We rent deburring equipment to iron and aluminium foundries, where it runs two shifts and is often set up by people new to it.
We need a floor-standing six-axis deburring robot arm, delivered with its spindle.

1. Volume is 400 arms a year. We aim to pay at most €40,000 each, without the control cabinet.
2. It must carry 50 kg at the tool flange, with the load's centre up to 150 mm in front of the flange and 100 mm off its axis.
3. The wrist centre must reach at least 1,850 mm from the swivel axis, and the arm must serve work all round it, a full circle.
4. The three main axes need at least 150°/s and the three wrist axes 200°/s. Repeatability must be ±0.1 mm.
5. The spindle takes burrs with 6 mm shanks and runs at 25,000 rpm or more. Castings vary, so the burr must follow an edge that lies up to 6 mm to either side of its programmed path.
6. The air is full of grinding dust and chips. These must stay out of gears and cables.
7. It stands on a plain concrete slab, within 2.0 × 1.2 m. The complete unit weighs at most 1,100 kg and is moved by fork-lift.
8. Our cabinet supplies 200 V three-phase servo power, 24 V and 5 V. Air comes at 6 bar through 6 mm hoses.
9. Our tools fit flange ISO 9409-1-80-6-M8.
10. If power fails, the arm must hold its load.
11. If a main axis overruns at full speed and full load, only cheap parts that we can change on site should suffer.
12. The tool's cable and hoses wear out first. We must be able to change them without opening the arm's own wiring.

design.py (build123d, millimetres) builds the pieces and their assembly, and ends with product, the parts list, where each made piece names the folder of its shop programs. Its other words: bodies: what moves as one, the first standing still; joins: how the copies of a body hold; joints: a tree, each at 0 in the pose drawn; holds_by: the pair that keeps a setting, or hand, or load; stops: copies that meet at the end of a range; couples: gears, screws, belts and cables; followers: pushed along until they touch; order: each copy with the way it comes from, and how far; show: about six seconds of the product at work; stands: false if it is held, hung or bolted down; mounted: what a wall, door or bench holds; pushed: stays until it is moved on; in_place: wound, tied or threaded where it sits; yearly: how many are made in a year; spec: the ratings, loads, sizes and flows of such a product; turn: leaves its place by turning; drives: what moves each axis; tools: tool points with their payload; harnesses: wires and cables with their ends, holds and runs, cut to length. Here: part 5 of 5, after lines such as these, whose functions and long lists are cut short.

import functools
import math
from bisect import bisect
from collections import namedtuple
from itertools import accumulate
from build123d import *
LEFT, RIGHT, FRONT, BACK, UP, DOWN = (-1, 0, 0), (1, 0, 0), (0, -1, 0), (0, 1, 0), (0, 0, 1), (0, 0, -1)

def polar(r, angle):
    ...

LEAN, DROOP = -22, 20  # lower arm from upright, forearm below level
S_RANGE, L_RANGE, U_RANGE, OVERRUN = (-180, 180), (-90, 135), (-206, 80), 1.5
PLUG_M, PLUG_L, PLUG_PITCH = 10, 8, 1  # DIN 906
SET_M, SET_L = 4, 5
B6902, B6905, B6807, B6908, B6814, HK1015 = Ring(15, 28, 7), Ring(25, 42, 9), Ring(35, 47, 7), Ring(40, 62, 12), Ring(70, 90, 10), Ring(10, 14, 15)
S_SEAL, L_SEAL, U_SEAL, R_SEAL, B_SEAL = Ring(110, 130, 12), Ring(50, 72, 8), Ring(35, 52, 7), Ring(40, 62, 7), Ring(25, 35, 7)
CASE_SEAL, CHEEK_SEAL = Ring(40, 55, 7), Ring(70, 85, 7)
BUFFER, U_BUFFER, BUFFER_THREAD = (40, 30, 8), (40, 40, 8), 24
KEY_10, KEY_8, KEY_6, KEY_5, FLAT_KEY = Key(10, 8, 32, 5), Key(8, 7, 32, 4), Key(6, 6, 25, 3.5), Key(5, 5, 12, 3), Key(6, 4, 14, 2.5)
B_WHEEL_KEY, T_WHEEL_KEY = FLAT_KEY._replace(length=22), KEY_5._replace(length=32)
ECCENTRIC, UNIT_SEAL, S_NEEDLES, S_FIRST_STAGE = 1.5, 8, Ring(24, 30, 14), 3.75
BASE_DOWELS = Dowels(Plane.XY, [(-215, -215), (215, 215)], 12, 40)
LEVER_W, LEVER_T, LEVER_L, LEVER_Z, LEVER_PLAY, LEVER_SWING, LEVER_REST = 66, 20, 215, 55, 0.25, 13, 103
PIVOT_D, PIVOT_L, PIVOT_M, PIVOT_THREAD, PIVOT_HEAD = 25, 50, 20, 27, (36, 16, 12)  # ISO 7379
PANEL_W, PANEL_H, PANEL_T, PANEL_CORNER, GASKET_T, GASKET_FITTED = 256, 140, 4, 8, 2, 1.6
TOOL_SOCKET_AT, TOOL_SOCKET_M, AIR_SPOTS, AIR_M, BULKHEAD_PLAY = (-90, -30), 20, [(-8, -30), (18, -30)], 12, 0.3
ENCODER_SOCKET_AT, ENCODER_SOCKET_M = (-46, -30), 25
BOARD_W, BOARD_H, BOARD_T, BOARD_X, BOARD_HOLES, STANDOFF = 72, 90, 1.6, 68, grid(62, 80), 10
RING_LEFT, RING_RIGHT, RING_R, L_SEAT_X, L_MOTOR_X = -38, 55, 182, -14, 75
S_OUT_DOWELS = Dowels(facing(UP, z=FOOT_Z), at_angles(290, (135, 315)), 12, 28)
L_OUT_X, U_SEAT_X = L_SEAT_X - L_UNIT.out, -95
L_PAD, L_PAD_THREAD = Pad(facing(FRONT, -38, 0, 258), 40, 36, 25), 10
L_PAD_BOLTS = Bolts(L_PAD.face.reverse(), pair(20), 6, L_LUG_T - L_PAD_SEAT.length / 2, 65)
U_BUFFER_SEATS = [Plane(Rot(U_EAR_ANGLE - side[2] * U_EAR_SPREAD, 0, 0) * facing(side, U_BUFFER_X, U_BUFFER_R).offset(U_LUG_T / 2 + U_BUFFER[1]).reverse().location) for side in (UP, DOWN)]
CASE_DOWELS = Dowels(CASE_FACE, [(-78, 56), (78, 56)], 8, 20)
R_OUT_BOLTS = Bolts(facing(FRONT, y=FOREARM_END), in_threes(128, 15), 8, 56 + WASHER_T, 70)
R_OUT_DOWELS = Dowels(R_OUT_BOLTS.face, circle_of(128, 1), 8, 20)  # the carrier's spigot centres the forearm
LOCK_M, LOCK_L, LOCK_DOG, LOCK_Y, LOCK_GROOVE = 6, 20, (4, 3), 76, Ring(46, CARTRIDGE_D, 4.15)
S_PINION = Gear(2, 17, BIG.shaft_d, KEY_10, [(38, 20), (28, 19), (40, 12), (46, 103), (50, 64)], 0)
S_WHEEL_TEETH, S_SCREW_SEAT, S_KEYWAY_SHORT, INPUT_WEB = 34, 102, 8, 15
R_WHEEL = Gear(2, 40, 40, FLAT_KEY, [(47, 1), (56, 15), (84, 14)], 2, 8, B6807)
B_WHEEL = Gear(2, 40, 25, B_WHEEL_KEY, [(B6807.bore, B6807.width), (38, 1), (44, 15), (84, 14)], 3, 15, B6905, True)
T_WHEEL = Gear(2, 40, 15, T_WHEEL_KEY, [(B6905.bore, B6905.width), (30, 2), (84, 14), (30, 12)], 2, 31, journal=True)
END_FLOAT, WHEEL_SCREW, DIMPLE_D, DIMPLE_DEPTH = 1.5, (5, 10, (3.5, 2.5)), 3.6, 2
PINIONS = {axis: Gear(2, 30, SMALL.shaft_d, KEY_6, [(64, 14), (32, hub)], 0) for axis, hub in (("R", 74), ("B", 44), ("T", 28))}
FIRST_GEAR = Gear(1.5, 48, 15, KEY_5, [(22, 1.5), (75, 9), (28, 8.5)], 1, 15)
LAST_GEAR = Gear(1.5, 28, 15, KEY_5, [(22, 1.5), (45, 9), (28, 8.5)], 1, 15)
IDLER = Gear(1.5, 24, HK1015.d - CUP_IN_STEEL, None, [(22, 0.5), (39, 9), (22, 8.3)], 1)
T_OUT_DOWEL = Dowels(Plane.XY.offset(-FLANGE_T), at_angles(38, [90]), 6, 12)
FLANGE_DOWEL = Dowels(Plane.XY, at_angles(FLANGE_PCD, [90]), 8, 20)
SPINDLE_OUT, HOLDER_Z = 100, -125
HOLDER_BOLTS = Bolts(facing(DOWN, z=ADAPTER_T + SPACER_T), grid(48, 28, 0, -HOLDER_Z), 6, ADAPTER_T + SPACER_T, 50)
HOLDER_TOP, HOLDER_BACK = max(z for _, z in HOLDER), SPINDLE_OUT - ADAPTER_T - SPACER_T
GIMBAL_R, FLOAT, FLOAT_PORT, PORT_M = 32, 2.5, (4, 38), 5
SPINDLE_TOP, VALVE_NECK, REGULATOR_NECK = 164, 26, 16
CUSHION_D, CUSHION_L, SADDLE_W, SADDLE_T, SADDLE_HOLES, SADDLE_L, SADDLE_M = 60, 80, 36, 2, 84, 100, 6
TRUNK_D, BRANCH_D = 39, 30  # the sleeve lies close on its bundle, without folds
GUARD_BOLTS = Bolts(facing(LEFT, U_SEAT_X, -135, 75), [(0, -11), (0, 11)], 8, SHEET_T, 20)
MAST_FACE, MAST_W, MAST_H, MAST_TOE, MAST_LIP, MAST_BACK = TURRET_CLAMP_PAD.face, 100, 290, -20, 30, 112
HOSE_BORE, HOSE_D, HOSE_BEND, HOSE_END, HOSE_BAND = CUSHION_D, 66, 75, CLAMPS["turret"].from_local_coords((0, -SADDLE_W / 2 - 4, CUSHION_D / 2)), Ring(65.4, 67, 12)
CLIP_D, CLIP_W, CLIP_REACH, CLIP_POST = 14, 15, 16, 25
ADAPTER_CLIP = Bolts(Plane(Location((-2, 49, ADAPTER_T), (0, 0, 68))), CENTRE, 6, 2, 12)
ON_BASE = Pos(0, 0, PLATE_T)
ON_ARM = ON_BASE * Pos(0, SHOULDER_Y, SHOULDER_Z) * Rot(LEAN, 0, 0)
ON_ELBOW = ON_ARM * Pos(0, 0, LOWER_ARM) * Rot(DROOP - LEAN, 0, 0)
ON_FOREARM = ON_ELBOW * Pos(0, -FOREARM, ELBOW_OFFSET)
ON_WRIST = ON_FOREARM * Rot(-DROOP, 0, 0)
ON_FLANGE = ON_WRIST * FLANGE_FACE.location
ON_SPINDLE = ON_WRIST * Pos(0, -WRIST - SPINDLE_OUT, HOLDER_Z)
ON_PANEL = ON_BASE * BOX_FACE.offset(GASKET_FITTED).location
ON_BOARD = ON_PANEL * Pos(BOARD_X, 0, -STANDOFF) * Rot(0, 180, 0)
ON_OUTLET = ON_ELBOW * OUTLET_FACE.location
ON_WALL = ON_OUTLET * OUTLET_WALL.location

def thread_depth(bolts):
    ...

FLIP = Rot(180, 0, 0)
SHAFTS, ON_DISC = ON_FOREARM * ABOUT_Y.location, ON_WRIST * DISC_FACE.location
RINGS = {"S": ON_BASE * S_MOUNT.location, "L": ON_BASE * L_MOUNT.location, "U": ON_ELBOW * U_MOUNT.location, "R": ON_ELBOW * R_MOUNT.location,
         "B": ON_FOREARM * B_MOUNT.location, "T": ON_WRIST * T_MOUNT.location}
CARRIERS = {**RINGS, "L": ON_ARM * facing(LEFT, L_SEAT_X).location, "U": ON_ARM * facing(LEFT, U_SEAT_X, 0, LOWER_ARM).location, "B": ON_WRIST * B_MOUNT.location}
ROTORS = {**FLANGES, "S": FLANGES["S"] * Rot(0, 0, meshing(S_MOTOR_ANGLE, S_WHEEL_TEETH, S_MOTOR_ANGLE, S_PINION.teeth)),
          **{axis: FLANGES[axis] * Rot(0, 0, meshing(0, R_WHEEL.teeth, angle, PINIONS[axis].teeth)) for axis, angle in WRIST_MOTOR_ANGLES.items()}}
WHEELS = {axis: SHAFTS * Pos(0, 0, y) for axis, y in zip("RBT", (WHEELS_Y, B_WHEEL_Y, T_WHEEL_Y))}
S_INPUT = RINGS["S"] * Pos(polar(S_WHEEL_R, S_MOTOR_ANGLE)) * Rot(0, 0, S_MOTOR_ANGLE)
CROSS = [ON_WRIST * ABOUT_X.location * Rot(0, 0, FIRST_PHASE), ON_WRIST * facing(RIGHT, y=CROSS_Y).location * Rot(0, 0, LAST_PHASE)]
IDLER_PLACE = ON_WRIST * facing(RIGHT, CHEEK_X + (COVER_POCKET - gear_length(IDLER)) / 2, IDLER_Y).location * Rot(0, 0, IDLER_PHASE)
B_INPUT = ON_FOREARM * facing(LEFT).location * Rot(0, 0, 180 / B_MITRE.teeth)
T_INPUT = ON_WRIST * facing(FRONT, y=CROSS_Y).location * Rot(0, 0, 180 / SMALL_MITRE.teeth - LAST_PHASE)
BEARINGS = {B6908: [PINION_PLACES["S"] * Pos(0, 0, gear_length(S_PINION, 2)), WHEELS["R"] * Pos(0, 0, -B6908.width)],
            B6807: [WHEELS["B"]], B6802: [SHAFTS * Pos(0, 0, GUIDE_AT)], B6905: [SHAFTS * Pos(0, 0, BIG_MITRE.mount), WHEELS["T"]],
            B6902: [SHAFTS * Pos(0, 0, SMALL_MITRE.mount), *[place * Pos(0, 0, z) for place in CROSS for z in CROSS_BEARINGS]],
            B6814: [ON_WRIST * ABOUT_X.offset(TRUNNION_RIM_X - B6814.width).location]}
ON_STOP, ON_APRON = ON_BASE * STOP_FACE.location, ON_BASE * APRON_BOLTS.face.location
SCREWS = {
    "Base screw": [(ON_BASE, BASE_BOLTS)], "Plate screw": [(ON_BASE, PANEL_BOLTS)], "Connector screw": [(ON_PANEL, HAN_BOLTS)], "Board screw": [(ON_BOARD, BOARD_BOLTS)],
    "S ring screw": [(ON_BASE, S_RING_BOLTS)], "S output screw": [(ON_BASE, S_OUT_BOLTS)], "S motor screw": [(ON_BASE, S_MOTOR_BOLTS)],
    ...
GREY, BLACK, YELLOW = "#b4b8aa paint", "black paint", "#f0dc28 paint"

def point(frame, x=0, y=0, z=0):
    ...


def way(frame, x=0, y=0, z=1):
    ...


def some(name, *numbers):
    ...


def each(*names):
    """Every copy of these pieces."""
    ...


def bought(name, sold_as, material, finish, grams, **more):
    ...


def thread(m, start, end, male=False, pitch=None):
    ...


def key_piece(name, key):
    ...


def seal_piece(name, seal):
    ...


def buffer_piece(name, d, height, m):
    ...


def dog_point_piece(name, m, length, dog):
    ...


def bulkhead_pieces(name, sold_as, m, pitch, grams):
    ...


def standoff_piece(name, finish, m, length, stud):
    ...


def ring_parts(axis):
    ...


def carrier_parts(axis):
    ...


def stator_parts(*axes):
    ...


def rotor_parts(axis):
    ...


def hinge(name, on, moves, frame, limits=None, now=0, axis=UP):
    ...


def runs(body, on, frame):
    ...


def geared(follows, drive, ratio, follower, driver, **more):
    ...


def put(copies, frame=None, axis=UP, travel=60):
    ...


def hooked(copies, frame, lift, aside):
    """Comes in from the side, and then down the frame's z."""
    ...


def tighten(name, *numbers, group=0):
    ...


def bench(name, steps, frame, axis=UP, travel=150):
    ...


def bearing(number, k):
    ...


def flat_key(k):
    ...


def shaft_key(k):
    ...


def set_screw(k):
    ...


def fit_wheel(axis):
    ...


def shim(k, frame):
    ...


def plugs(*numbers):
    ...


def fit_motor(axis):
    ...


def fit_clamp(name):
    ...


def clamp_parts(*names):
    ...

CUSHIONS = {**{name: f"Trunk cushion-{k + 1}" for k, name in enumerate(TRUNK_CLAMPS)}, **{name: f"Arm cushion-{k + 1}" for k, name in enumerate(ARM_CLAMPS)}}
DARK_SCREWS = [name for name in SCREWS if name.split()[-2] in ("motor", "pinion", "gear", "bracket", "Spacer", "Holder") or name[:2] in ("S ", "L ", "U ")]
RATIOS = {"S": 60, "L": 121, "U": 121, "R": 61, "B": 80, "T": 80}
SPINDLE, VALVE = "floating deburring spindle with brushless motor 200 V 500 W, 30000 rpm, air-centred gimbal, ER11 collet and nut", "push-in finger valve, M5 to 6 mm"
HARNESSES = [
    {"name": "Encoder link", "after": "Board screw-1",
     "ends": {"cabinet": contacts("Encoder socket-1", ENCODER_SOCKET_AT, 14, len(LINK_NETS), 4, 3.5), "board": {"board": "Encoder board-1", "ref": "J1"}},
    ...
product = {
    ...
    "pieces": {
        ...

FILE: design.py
        **dog_point_piece("Lock screw", LOCK_M, LOCK_L, LOCK_DOG), **dog_point_piece("Wheel screw", *WHEEL_SCREW),
        **bought("Lever pivot", f"shoulder screw ISO 7379 {PIVOT_D} x {PIVOT_L}, M{PIVOT_M}", "steel", "blackened steel", 380, threads=[thread(PIVOT_M, (0, 0, 0), (0, 0, -PIVOT_THREAD), True)]),
        **seal_piece("Tube seal", S_SEAL), **seal_piece("L input seal", L_SEAL), **seal_piece("U input seal", U_SEAL), **seal_piece("R input seal", R_SEAL), **seal_piece("B tube seal", B_SEAL),
        **seal_piece("Case seal", CASE_SEAL), **seal_piece("Cheek seal", CHEEK_SEAL),
        **bought("End cap", "rubber-covered end cap 62 x 8", "rubber FKM", "black rubber", 28), **bought("Tube O-ring", "O-ring 106 x 2.5, fkm", "rubber FKM", "black rubber", 3),
        **key_piece("Flat key", FLAT_KEY), **key_piece("Shaft key", KEY_5), **key_piece("B wheel key", B_WHEEL_KEY), **key_piece("T wheel key", T_WHEEL_KEY),
        **buffer_piece("Shoulder buffer", *BUFFER), **buffer_piece("Elbow buffer", *U_BUFFER),
        **bought("Stop pad", f"urethane stop pad {L_PAD.length} x {L_PAD.width} x {L_PAD.height} on a steel back with two M{L_PAD_BOLTS.m} threads", "rubber", GREY, 110,
                 threads=[thread(L_PAD_BOLTS.m, (x, y, 0), (x, y, L_PAD_THREAD)) for x, y in L_PAD_BOLTS.spots]),
        **bought("Grease plug", "taper screw plug DIN 906 M10 x 1", "steel", "zinc steel", 4, threads=[thread(PLUG_M, (0, 0, 0), (0, 0, -PLUG_L), True, PLUG_PITCH)]),
        **{name: {"bought": f"ISO4762 M{sets[0][1].m}x{sets[0][1].length}", "finish": "blackened steel" if name in DARK_SCREWS else "zinc steel"} for name, sets in SCREWS.items()},
        **{name: {"bought": f"ISO2338 {size.d}x{size.length}"} for name, size in
           (("Base dowel", BASE_DOWELS), ("Turret dowel", S_OUT_DOWELS), ("Case dowel", CASE_DOWELS), ("Forearm dowel", R_OUT_DOWELS), ("Flange dowel", FLANGE_DOWEL), ("T output dowel", T_OUT_DOWEL))},
        **bought("Idler pin", "hardened and ground bearing pin 10 x 45, h6", "bearing steel", "ground steel", 27),
        "Set screw": {"bought": f"ISO4026 M{SET_M}x{SET_L}"}, **{name: {"bought": "ISO7089 M8"} for name in ("Adapter washer", "Case washer", "Forearm washer")},
        **bought("Pinion washer", "hardened shaft end washer 6.4 x 25 x 4", "steel", "blackened steel", 14),
        **bought("Spindle holder", SPINDLE, "stainless steel", "chrome", 1800, threads=[
            *[thread(HOLDER_BOLTS.m, (x, HOLDER_BACK, y + HOLDER_Z), (x, HOLDER_BACK - thread_depth(HOLDER_BOLTS), y + HOLDER_Z)) for x, y in HOLDER_BOLTS.spots],
            thread(PORT_M, (*FLOAT_PORT, HOLDER_TOP), (*FLOAT_PORT, HOLDER_TOP - 6))]),
        **bought("Spindle motor", SPINDLE, "stainless steel", "chrome", 1200, threads=[thread(PORT_M, (0, 0, SPINDLE_TOP), (0, 0, SPINDLE_TOP - 6))]),
        **bought("Spindle sleeve", SPINDLE, "brass", "brass", 500), **bought("Spindle arbor", SPINDLE, "steel", "ground steel", 400, threads=[thread(14, (0, 0, -132), (0, 0, -146), True, 0.75)]),
        **bought("Burr", "carbide burr, cone 8 x 20, on a 6 mm steel shank", "steel", "blackened steel", 13),
        **bought("Collet", SPINDLE, "spring steel", "ground steel", 5),
        **bought("Collet nut", SPINDLE, "steel", "ground steel", 21, threads=[thread(14, (0, 0, -134), (0, 0, -147.5), False, 0.75)]),
        **bought("Finger valve", VALVE, "PBT", "white plastic", 22, threads=[thread(PORT_M, (0, 0, 0), (0, 0, -5), True)]), **bought("Valve knob", VALVE, "PBT", "#d8503c plastic", 3),
        **bought("Float regulator", "miniature air regulator, M5 to 6 mm, 0 to 4.2 bar", "PBT", "white plastic", 25, threads=[thread(PORT_M, (0, 0, 0), (0, 0, -5), True)]),
        **bought("Panel connector", "heavy-duty bulkhead connector, size 24B, two levers, coded, modules of 12 crimp contacts 690 V 40 A and 24 of 400 V 16 A, and earth", "aluminium", "grey paint", 420),
        **bulkhead_pieces("Encoder socket", "screened M23 panel socket, 17 poles", ENCODER_SOCKET_M, 1.5, 55),
        **bulkhead_pieces("Tool outlet", "M17 panel outlet, 4 poles", TOOL_SOCKET_M, 1.5, 50), **bulkhead_pieces("Air outlet", "bulkhead push-in union, 6 mm", AIR_M, 1, 18),
        **bulkhead_pieces("Tool socket", "M17 panel socket, 4 poles", TOOL_SOCKET_M, 1.5, 50), **bulkhead_pieces("Air inlet", "bulkhead push-in union, 6 mm", AIR_M, 1, 18),
        **standoff_piece("Standoff", "zinc steel", 3, STANDOFF, PANEL_T), **standoff_piece("Clip post", "blackened steel", ADAPTER_CLIP.m, CLIP_POST, 10),
        **bought("Earth washer", "toothed lock washer DIN 6797 A 6.4", "spring steel", "zinc steel", 0.3),
        **bought("Trunk cushion", f"split rubber clamp insert {TRUNK_D} x {CUSHION_D}", "rubber CR", "black rubber", 130),
        **bought("Trunk hose", f"smooth-bore spiral hose {HOSE_BORE} x {HOSE_D}, oil-proof, 480 long", "rubber NBR", "black rubber", 340),
        **bought("Hose band", "worm-drive hose clip DIN 3017, 50 to 70 x 12", "stainless steel", "steel", 28),
        **bought("Arm cushion", f"split rubber clamp insert {BRANCH_D} x {CUSHION_D}", "rubber CR", "black rubber", 90),
        **bought("Saddle", f"two-hole pipe saddle {CUSHION_D} x {SADDLE_W}", "steel", "chrome", 110), **bought("Hose clip", f"rubber-lined P-clip {CLIP_D} x {CLIP_W}", "steel", "blackened steel", 16),
    },
    "bodies": {
        "base": each("Floor plate", "Base"),
        "turret": [*each("Turret", "Turret dowel", "S needle bearing", "S output screw", "Tube seal", "S motor screw", "L motor screw", "L ring screw", "L input seal", "Shoulder buffer", "Left bracket",
                         "Left bracket screw", "Right bracket", "Right bracket screw", "Clamp stand", "Stand screw", "S stop dog", "Tube apron", "Apron frame", "Apron screw", "Cable mast", "Mast screw",
                         "Trunk hose", "Hose band"),
                   *carrier_parts("S"), *ring_parts("L"), *stator_parts("S", "L"), *clamp_parts("turret", "mast", "stand"), "Outer ring 6908-1", *some("Grease plug", 2, 8)],
        "lower arm": [*each("Lower arm", "L output screw", "U output screw", "Clamp strap", "Strap screw", "Stop pad", "Stop pad screw"),
                      *carrier_parts("L"), *carrier_parts("U"), *clamp_parts("low", "high"), *some("Grease plug", 3, 4)],
        "elbow": [*each("Elbow housing", "Gear case", "Case screw", "Case dowel", "U ring screw", "R ring screw", "U motor screw", "Wrist motor screw", "U input seal", "R input seal",
                        "Guard", "Guard screw", "Elbow buffer", "Case seal", "Case washer", "Bearing retainer", "Retainer screw",
                        "Outlet bracket", "Outlet screw", "Tool outlet", "Tool outlet nut", "Air outlet", "Air outlet nut"),
                  *ring_parts("U"), *ring_parts("R"), *stator_parts(*"URBT"), *clamp_parts("guard", "elbow"), *some("Grease plug", 5, 6, 9, 10, 11), "Outer ring 6908-2", "Hose clip-1", "Clip screw-1"],
        "forearm": [*each("Forearm", "R output screw", "B ring screw", "Steady", "Steady bearing", "B tube seal", "End cap", "Trunnion", "Trunnion screw", "Inner ring 6814",
                          "Forearm washer", "Forearm dowel", "Bearing cartridge", "Cartridge circlip", "Lock screw"),
                    *carrier_parts("R"), *ring_parts("B"), "Outer ring 6905-1", *some("Outer ring 6902", 2, 3), "Bore circlip-1", "Grease plug-12"],
        "wrist": [*each("Wrist body", "Side disc", "Disc screw", "B output screw", "T ring screw", "Idler pin", "Cheek cover", "Cover screw", "Outer ring 6814", "Cheek seal", "Thrust washer"),
                  *carrier_parts("B"), *ring_parts("T"), *some("Outer ring 6902", 4, 5), "Bore circlip-2", *some("Grease plug", 7, 13)],
        "flange": [*each("Tool flange", "T output screw", "T output dowel", "Flange dowel", "Adapter", "Centring boss", "Adapter screw", "Boss screw", "Adapter washer", "Spacer", "Spacer screw", "Holder screw",
                         "Spindle holder", "Float regulator", "Clip post"), *carrier_parts("T"), "Hose clip-2", "Clip screw-2", "Grease plug-14"],
        "spindle": each("Spindle motor", "Spindle sleeve", "Finger valve", "Valve knob"),
        "burr": each("Spindle arbor", "Collet", "Collet nut", "Burr"),
        "S stop": each("S stop lever"),
        "S centre": each("S centre gear"),
        "S input": each("S intermediate shaft"),
        "S rotor": [*rotor_parts("S"), *each("S pinion", "S pinion screw"), "Inner ring 6908-1"],
        **{f"{axis} rotor": [*rotor_parts(axis), *each(f"{axis} input gear", f"{axis} gear screw")] for axis in "LU"},
        **{f"{axis} rotor": [*rotor_parts(axis), *each(f"{axis} pinion", f"{axis} pinion screw"), f"Pinion washer-{k + 1}"] for k, axis in enumerate("RBT")},
        "R tube": [*each("R tube", "R centre gear", "R wheel"), *some("Flat key", 1, 2), "Set screw-1", "Inner ring 6908-2", "Outer ring 6807-1"],
        "B tube": [*each("B tube", "B front tube", "Tube coupling", "B wheel", "B wheel key", "B driving mitre", "Large shim"), "Flat key-3", "Set screw-2", "Wheel screw-1",
                   "Inner ring 6807-1", "Outer ring 6905-2", "Inner ring 6905-1", "Outer ring 6902-1", "Outer ring 6802-1"],
        "T shaft": [*each("T shaft", "T wheel", "T wheel key"), "Wheel screw-2", "Inner ring 6905-2", "T mitre-1", "Shim-1", "Shaft key-1", "Set screw-4", "Inner ring 6902-1", "Inner ring 6802-1"],
        "B input": [*each("B wave generator", "B driven mitre"), "Shim-5", "Shaft key-6", "Set screw-3"],
        "first cross shaft": ["Cross shaft-1", "T mitre-2", "Shim-2", "Shaft circlip-1", "First cheek gear-1", *some("Shaft key", 2, 3), *some("Set screw", 5, 9), *some("Inner ring 6902", 2, 3)],
        "idler": each("Idler", "Needle bearing"),
        "second cross shaft": ["Cross shaft-2", "T mitre-3", "Shim-3", "Shaft circlip-2", "Last cheek gear-1", *some("Shaft key", 4, 5), *some("Set screw", 6, 8), *some("Inner ring 6902", 4, 5)],
        "T input": ["T wave generator-1", "T mitre-4", "Shim-4", "Shaft key-7", "Set screw-7"],
    },
    # dowels are m6 and drawn at their nominal size
    "joins": [
        *[[a, b, "press"] for a, b in (
            ("Cable tube-1", "Base-1"), ("Base dowel-1", "Floor plate-1"), ("Base dowel-2", "Floor plate-1"), ("Turret dowel-1", "S carrier-1"), ("Turret dowel-2", "S carrier-1"),
            ("Case dowel-1", "Elbow housing-1"), ("Case dowel-2", "Elbow housing-1"), ("Flange dowel-1", "Tool flange-1"), ("Idler pin-1", "Wrist body-1"), ("Needle bearing-1", "Idler-1"),
            ("Tube seal-1", "Turret-1"), ("L input seal-1", "Turret-1"), ("U input seal-1", "Elbow housing-1"), ("R input seal-1", "Elbow housing-1"), ("B tube seal-1", "Bearing cartridge-1"), ("End cap-1", "Forearm-1"),
            ("Forearm dowel-1", "R carrier-1"), ("T output dowel-1", "T flexspline-1"), ("Inner ring 6908-1", "S pinion-1"), ("Inner ring 6814-1", "Trunnion-1"),
            ("Case seal-1", "Elbow housing-1"), ("Cheek seal-1", "Wrist body-1"), ("Inner ring 6807-1", "B wheel-1"), ("Inner ring 6905-2", "T wheel-1"),
            ("B front tube-1", "Tube coupling-1"), ("B tube-1", "Tube coupling-1"), ("Outer ring 6802-1", "Tube coupling-1"))],
        *[[ring, seat, "press"] for number, k, *seats in (
            (6908, 2, "R tube-1", "Elbow housing-1"), (6905, 1, "B front tube-1", "Bearing cartridge-1"),
            (6902, 1, "T shaft-1", "B driving mitre-1"), (6902, 2, "Cross shaft-1", "Trunnion-1"), (6902, 3, "Cross shaft-1", "Trunnion-1"),
            (6902, 4, "Cross shaft-2", "Wrist body-1"), (6902, 5, "Cross shaft-2", "Wrist body-1")) for ring, seat in zip(bearing(number, k), seats)],
        ["R centre gear-1", "R tube-1", "press"], ["Steady-1", "Forearm-1", "press"], ["Steady bearing-1", "Steady-1", "press"], ["Burr-1", "Collet-1", "clamp"],
        ["Trunk hose-1", "Hose band-1", "clamp"],
        *[[cushion, f"Saddle-{k + 1}", "clamp"] for k, cushion in enumerate(CUSHIONS.values())],
    ],
    "joints": [
        hinge("S", "base", "turret", RINGS["S"], S_RANGE),
        hinge("S stop", "base", "S stop", ON_STOP, (-LEVER_SWING, LEVER_SWING), LEVER_SWING),
        # past its range the lower arm lands on the buffer behind, and with its stop pad on the turret's post in front
        hinge("L", "turret", "lower arm", ON_ARM * Pos(L_SEAT_X, 0, 0), L_RANGE, LEAN, RIGHT),
        hinge("U", "lower arm", "elbow", ON_ELBOW * Pos(U_SEAT_X, 0, 0), U_RANGE, DROOP - LEAN, RIGHT),
        hinge("R", "elbow", "forearm", RINGS["R"], (-360, 360), 0, DOWN),
        hinge("B", "forearm", "wrist", ON_FOREARM, (-125, 125), -DROOP, RIGHT),
        hinge("T", "wrist", "flange", RINGS["T"], (-360, 360)),
        # air pistons in the holder centre the spindle and the work pushes it aside; a pin with a little play keeps it from turning
        {"name": "float", "type": "ball", "on": "flange", "moves": "spindle", "at": point(ON_SPINDLE), "axis": way(ON_SPINDLE),
         "range": {"tilt": [-FLOAT, FLOAT], "lean": [-FLOAT, FLOAT], "turn": [-FLOAT, FLOAT]}, "holds_by": ["Spindle holder-1", "Spindle motor-1"]},
        runs("burr", "spindle", ON_SPINDLE * FLIP),
        runs("S centre", "turret", CARRIERS["S"]), runs("S input", "turret", S_INPUT),
        *[runs(f"{axis} rotor", "turret" if axis in "SL" else "elbow", place) for axis, place in ROTORS.items()],
        runs("R tube", "elbow", WHEELS["R"]), runs("B tube", "forearm", BEARINGS[B6905][0]), runs("T shaft", "forearm", BEARINGS[B6902][0]),
        runs("B input", "forearm", RINGS["B"]), runs("first cross shaft", "forearm", BEARINGS[B6902][1]),
        runs("idler", "wrist", IDLER_PLACE), runs("second cross shaft", "wrist", BEARINGS[B6902][3]), runs("T input", "wrist", RINGS["T"]),
    ],
    "stops": [{"joint": "S stop", "at": at, "between": ["S stop lever-1", screw]} for at, screw in zip((0, -2 * LEVER_SWING), each("S stop screw"))],
    "followers": [{"joint": "S stop", "between": ["S stop lever-1", "S stop dog-1"], "pushed": True}],

    "couples": [
        geared("S centre", "S", -RATIOS["S"] / S_FIRST_STAGE, "S centre gear-1", "S crankshaft-1", unit=True),
        geared("S input", "S centre", -S_FIRST_STAGE, "S intermediate shaft-1", "S centre gear-1", unit=True),
        geared("S rotor", "S input", -S_WHEEL_TEETH / S_PINION.teeth, "S pinion-1", "S intermediate shaft-1"),
        geared("L rotor", "L", RATIOS["L"], "L input gear-1", "L carrier-1", unit=True),
        geared("U rotor", "U", -RATIOS["U"], "U input gear-1", "U carrier-1", unit=True),
        geared("R tube", "R", RATIOS["R"], "R centre gear-1", "R carrier-1", unit=True),
        geared("R rotor", "R tube", -R_WHEEL.teeth / PINIONS["R"].teeth, "R pinion-1", "R wheel-1"),
        geared("B input", "B", RATIOS["B"], "B wave generator-1", "B flexspline-1", unit=True),
        geared("B tube", "B input", -1, "B driving mitre-1", "B driven mitre-1"),
        geared("B rotor", "B tube", -B_WHEEL.teeth / PINIONS["B"].teeth, "B pinion-1", "B wheel-1"),
        geared("T input", "T", -RATIOS["T"], "T wave generator-1", "T flexspline-1", unit=True),
        geared("second cross shaft", "T input", -1, "T mitre-3", "T mitre-4"),
        geared("idler", "second cross shaft", -LAST_GEAR.teeth / IDLER.teeth, "Idler-1", "Last cheek gear-1"),
        geared("first cross shaft", "idler", -IDLER.teeth / FIRST_GEAR.teeth, "First cheek gear-1", "Idler-1"),
        geared("T shaft", "first cross shaft", -1, "T mitre-1", "T mitre-2"),
        geared("T rotor", "T shaft", -T_WHEEL.teeth / PINIONS["T"].teeth, "T pinion-1", "T wheel-1"),
    ],
    # motor torque x ratio x 0.8 through a cycloidal reducer, 0.7 through the wrist's trains; both are held to what the reducers bear
    # the T motor turns with R as well as with B
    "drives": [
        *[{"joint": axis, "by": each(f"{axis} motor stator", f"{axis} motor rotor"), "rated": rated, "peak": peak, "speed": speed, "brake": True, **more} for axis, rated, peak, speed, more in (
            ("S", 2700, 6800, 180, {}), ("L", 2740, 6800, 178, {}), ("U", 1220, 3060, 178, {}), ("R", 225, 680, 250, {}), ("B", 216, 395, 250, {"with": "R"}), ("T", 150, 395, 360, {"with": "B"}))],
        {"joint": "burr", "by": ["Spindle motor-1", "Spindle arbor-1"], "rated": 0.16, "peak": 0.3, "speed": 180000},
    ],
    "tools": [{"on": "Tool flange-1", "at": point(ON_FLANGE), "payload_kg": 50}],
    "harnesses": HARNESSES,
    # saddles and clips are first screwed on loosely, opened to take the harness, and tightened after it; the collet nut is tightened after the burr
    "order": [
        put(each("Floor plate")), put(each("Base dowel"), ON_BASE),
        *bench("base", [put(each("Base")), *fit_clamp("base"), put(each("Earth washer"), ON_BASE, UP, 20), tighten("Earth stud"), *plugs(1)], ON_BASE), tighten("Base screw"),
        tighten("S stop screw"), put(each("S stop lever"), ON_STOP), put(each("Lever pivot"), ON_STOP),
        *bench("cable tube", [put(each("Cable tube")), {"put": ["Tube O-ring-1"], "in_place": "opened"}], ON_BASE),
        *bench("S reducer", [put([*ring_parts("S"), *carrier_parts("S"), *each("S intermediate shaft", "S needle bearing", "S centre gear")]), put(each("Turret dowel"), ON_BASE)], ON_BASE, UP, 200),
        tighten("S ring screw"),
        *bench("turret", [put(each("Turret")), put(each("Tube seal"), ON_BASE, DOWN), put(each("L input seal"), ON_BASE, RIGHT), tighten("S stop dog"), *plugs(2, 8)], ON_BASE), tighten("S output screw"),
        *[{"put": each(name), "path": [[0, 0, 20], [0, 60, 0], [0, 0, 70], [0, 300, 0]]} for name in ("Tube apron", "Apron frame")], tighten("Apron screw"),
        *fit_motor("S"), tighten("S motor screw"),
        put([*ring_parts("L"), *carrier_parts("L")], RINGS["L"], UP, 400), tighten("L ring screw"), *fit_motor("L"), tighten("L motor screw"), put(each("Shoulder buffer"), ON_BASE),
        put(each("Lower arm"), ON_ARM, LEFT, 300), tighten("L output screw"), put(some("Grease plug", 3, 4), ON_ARM, LEFT, 150), put(each("Stop pad"), ON_ARM, FRONT), tighten("Stop pad screw"),
        *bench("elbow", [
            put(each("Elbow housing")), put(each("U input seal"), ON_ELBOW, LEFT), put(each("R input seal"), ON_ELBOW, FRONT, 80),
            put(each("Case seal"), SHAFTS), put(bearing(6908, 2), SHAFTS), put(each("Case dowel"), SHAFTS),
            put([*ring_parts("U"), *carrier_parts("U")], RINGS["U"], UP, 100), tighten("U ring screw"),
            *[put([copy], ON_ELBOW * seat.location, UP, 30) for copy, seat in zip(each("Elbow buffer"), U_BUFFER_SEATS)],
            *bench("R reducer", [put(each("R tube")), flat_key(1), put([*ring_parts("R"), *carrier_parts("R"), "R centre gear-1"], SHAFTS, DOWN), put(each("Forearm dowel"), SHAFTS, DOWN)], SHAFTS, DOWN, 420),
            tighten("R ring screw"), *plugs(5, 9, 10),
            flat_key(2), put(each("Bearing retainer"), SHAFTS), tighten("Retainer screw"), put(each("R wheel"), SHAFTS), set_screw(1)], ON_ELBOW, RIGHT), tighten("U output screw"),
        *fit_motor("U"), tighten("U motor screw"),
        *bench("forearm", [put(each("Forearm")), put(each("Steady"), SHAFTS), put(each("Steady bearing"), SHAFTS)], SHAFTS, DOWN, 60),
        *[hooked(some(name, 3 * k + 1, 3 * k + 2, 3 * k + 3), ON_FOREARM * R_OUT_BOLTS.face.location, 100, polar(200, 45 + 90 * k)) for name in ("Forearm washer", "R output screw") for k in range(4)],
        *bench("shaft pack", [
            put(each("B front tube")), put(bearing(6905, 1), SHAFTS, DOWN), put(each("Large shim"), SHAFTS, DOWN), flat_key(3),
            *bench("cartridge", [put(each("Bearing cartridge")), put(each("B tube seal"), SHAFTS, DOWN)], SHAFTS, UP, 570),
            put(each("Cartridge circlip"), SHAFTS, DOWN), put(each("B driving mitre"), SHAFTS, DOWN), set_screw(2),
            put(each("Tube coupling"), SHAFTS), put(bearing(6802, 1), SHAFTS), put(each("B tube"), SHAFTS),
            *bench("inner shaft", [put(each("T shaft")), put(bearing(6902, 1), SHAFTS, DOWN), shim(1, SHAFTS), shaft_key(1), put(["T mitre-1"], SHAFTS, DOWN), set_screw(4)], SHAFTS, DOWN, 1200)], SHAFTS, DOWN, 1280),
        put(each("Lock screw"), ON_FOREARM, DOWN), *plugs(12),
        *fit_wheel("B"), *fit_wheel("T"),
        put(each("Gear case"), SHAFTS, UP, 130), put(each("Case washer"), SHAFTS), tighten("Case screw"), *plugs(6, 11),
        *[step for k, axis in enumerate("RBT") for step in (*fit_motor(axis), tighten("Wrist motor screw", *range(4 * k + 1, 4 * k + 5)))],
        put(each("End cap"), SHAFTS, DOWN),
        *bench("wrist", [
            put(each("Wrist body")), put(each("Idler pin", "Cheek seal"), ON_WRIST, RIGHT),
            *bench("second cross shaft", [put(["Cross shaft-2"]), put(bearing(6902, 4), ON_WRIST, LEFT), put(bearing(6902, 5), ON_WRIST, RIGHT), shim(3, CROSS[1]), shaft_key(4)], ON_WRIST, RIGHT),
            put(["Bore circlip-2"], ON_WRIST, RIGHT), put(["Shaft circlip-2"], ON_WRIST, RIGHT), shaft_key(5), put(each("Last cheek gear"), ON_WRIST, RIGHT), set_screw(8),
            {"put": ["T mitre-3"], "path": [[-20, 0, 0], [0, -70, 0]]}, set_screw(6)], ON_WRIST, FRONT, 200),
        *bench("B reducer", [put([*ring_parts("B"), *each("B flexspline", "B wave generator")]), shim(5, B_INPUT), shaft_key(6), put(each("B driven mitre"), B_INPUT, DOWN), set_screw(3)], RINGS["B"]),
        tighten("B ring screw"), put(each("Side disc"), ON_DISC), tighten("Disc screw"), tighten("B output screw"), put(["Grease plug-7"], ON_DISC),
        *bench("trunnion", [
            put(each("Trunnion")), put(bearing(6814, 1), ON_WRIST, LEFT),
            *bench("first cross shaft", [put(["Cross shaft-1"]), put(bearing(6902, 2), ON_WRIST, LEFT), put(bearing(6902, 3), ON_WRIST, RIGHT), shim(2, CROSS[0]), shaft_key(2)], ON_WRIST, RIGHT),
            put(["Bore circlip-1"], ON_WRIST, RIGHT), put(["Shaft circlip-1"], ON_WRIST, RIGHT), shaft_key(3),
            put(["T mitre-2"], ON_WRIST, LEFT), set_screw(5)], ON_WRIST, RIGHT), tighten("Trunnion screw"),
        put(each("First cheek gear"), ON_WRIST, RIGHT), set_screw(9), put(["Thrust washer-1"], ON_WRIST, RIGHT),
        *bench("idler", [put(each("Idler")), put(each("Needle bearing"), ON_WRIST, LEFT)], ON_WRIST, RIGHT), put(["Thrust washer-2"], ON_WRIST, RIGHT),
        put(each("Cheek cover"), ON_WRIST, RIGHT), tighten("Cover screw"), *plugs(13),
        *bench("T reducer", [put([*ring_parts("T"), *each("T flexspline", "T wave generator")]), put(each("T output dowel"), ON_FLANGE),
                             shim(4, T_INPUT), shaft_key(7), put(["T mitre-4"], T_INPUT, DOWN), set_screw(7)], RINGS["T"]),
        tighten("T ring screw"), *plugs(14), *bench("tool flange", [put(each("Tool flange")), put(each("Flange dowel"), ON_FLANGE)], ON_FLANGE, UP, 60), tighten("T output screw"),
        *bench("adapter", [put(each("Adapter")), put(each("Centring boss"), ON_FLANGE, DOWN), put(["Adapter washer-7"], ON_FLANGE), tighten("Boss screw"),
                           put(each("Spacer"), ON_FLANGE), tighten("Spacer screw")], ON_FLANGE),
        put(each("Adapter washer")[:6], ON_FLANGE), tighten("Adapter screw"),
        put(each("Clip post"), ON_FLANGE), *[step for k in (1, 2) for step in (put(some("Hose clip", k), ON_BASE, UP, 100), tighten("Clip screw", k, group=k - 1))],
        *bench("spindle", [put(each("Spindle holder", "Spindle motor", "Spindle sleeve", "Spindle arbor", "Collet", "Collet nut")), put(each("Burr"), ON_SPINDLE, DOWN, 40),
                           put(each("Float regulator"), ON_SPINDLE, UP, 160), put(each("Finger valve", "Valve knob"), ON_SPINDLE)], ON_FLANGE), tighten("Holder screw"),
        *bench("guard", [put(each("Guard")), *fit_clamp("guard")], ON_ELBOW, LEFT, 300), hooked(each("Guard screw"), ON_ELBOW * GUARD_BOLTS.face.location, 60, (0, 300)),
        *bench("stand", [put(each("Clamp stand")), *fit_clamp("stand")], ON_BASE, BACK, 60), tighten("Stand screw"), put(each("Clamp strap"), ON_ARM, LEFT), tighten("Strap screw"),
        put(each("Cable mast"), ON_BASE, BACK, 200), put(each("Mast screw"), ON_BASE, UP, MAST_H + 150),
        *bench("outlet", [put(each("Outlet bracket")), put(each("Tool outlet", "Air outlet"), ON_WALL), put(each("Tool outlet nut", "Air outlet nut"), ON_WALL, DOWN)], ON_OUTLET), tighten("Outlet screw"),
        *[step for name in ("turret", "mast", "low", "high", "elbow") for step in fit_clamp(name)],
        put(each("Hose band"), ON_BASE, FRONT, 30), {"put": each("Trunk hose"), "in_place": "threaded"},
        put(each("Gasket"), ON_PANEL),
        *bench("connector plate", [put(each("Connector plate")), put(each("Panel connector"), ON_PANEL), tighten("Connector screw"), put(each("Encoder socket", "Tool socket", "Air inlet"), ON_PANEL),
                                   put(each("Encoder socket nut", "Tool socket nut", "Air inlet nut"), ON_BOARD), put(each("Standoff"), ON_BOARD), put(each("Encoder board"), ON_BOARD), tighten("Board screw")], ON_PANEL),
        tighten("Plate screw"),
        put(each("Left bracket"), ON_BASE, LEFT, 300), tighten("Left bracket screw"), put(each("Right bracket"), ON_BASE, RIGHT, 300), tighten("Right bracket screw"),
    ],
    "show": [
        {"move": {"S": -35, "L": 42, "U": -32, "B": -10, "burr": 1440}, "seconds": 1.5},
        {"move": {"S": 0, "L": 32, "U": -14, "B": -18, "burr": 2880, "float.tilt": FLOAT}, "seconds": 1},
        {"move": {"S": 35, "L": 42, "U": -32, "B": -10, "burr": 4320, "float.tilt": -FLOAT}, "seconds": 1},
        {"move": {"S": 40, "L": 50, "U": -48, "R": 55, "B": -45, "T": -70, "burr": 5760, "float.tilt": 0}, "seconds": 1.5},
        {"move": {"S": 0, "L": 0, "U": 0, "R": 0, "B": 0, "T": 0, "burr": 7200}, "seconds": 1.5},
    ],
    "stands": False,
    "mounted": ["Floor plate-1"],
    "spec": {"grams": 915000, "volts": 200},
}
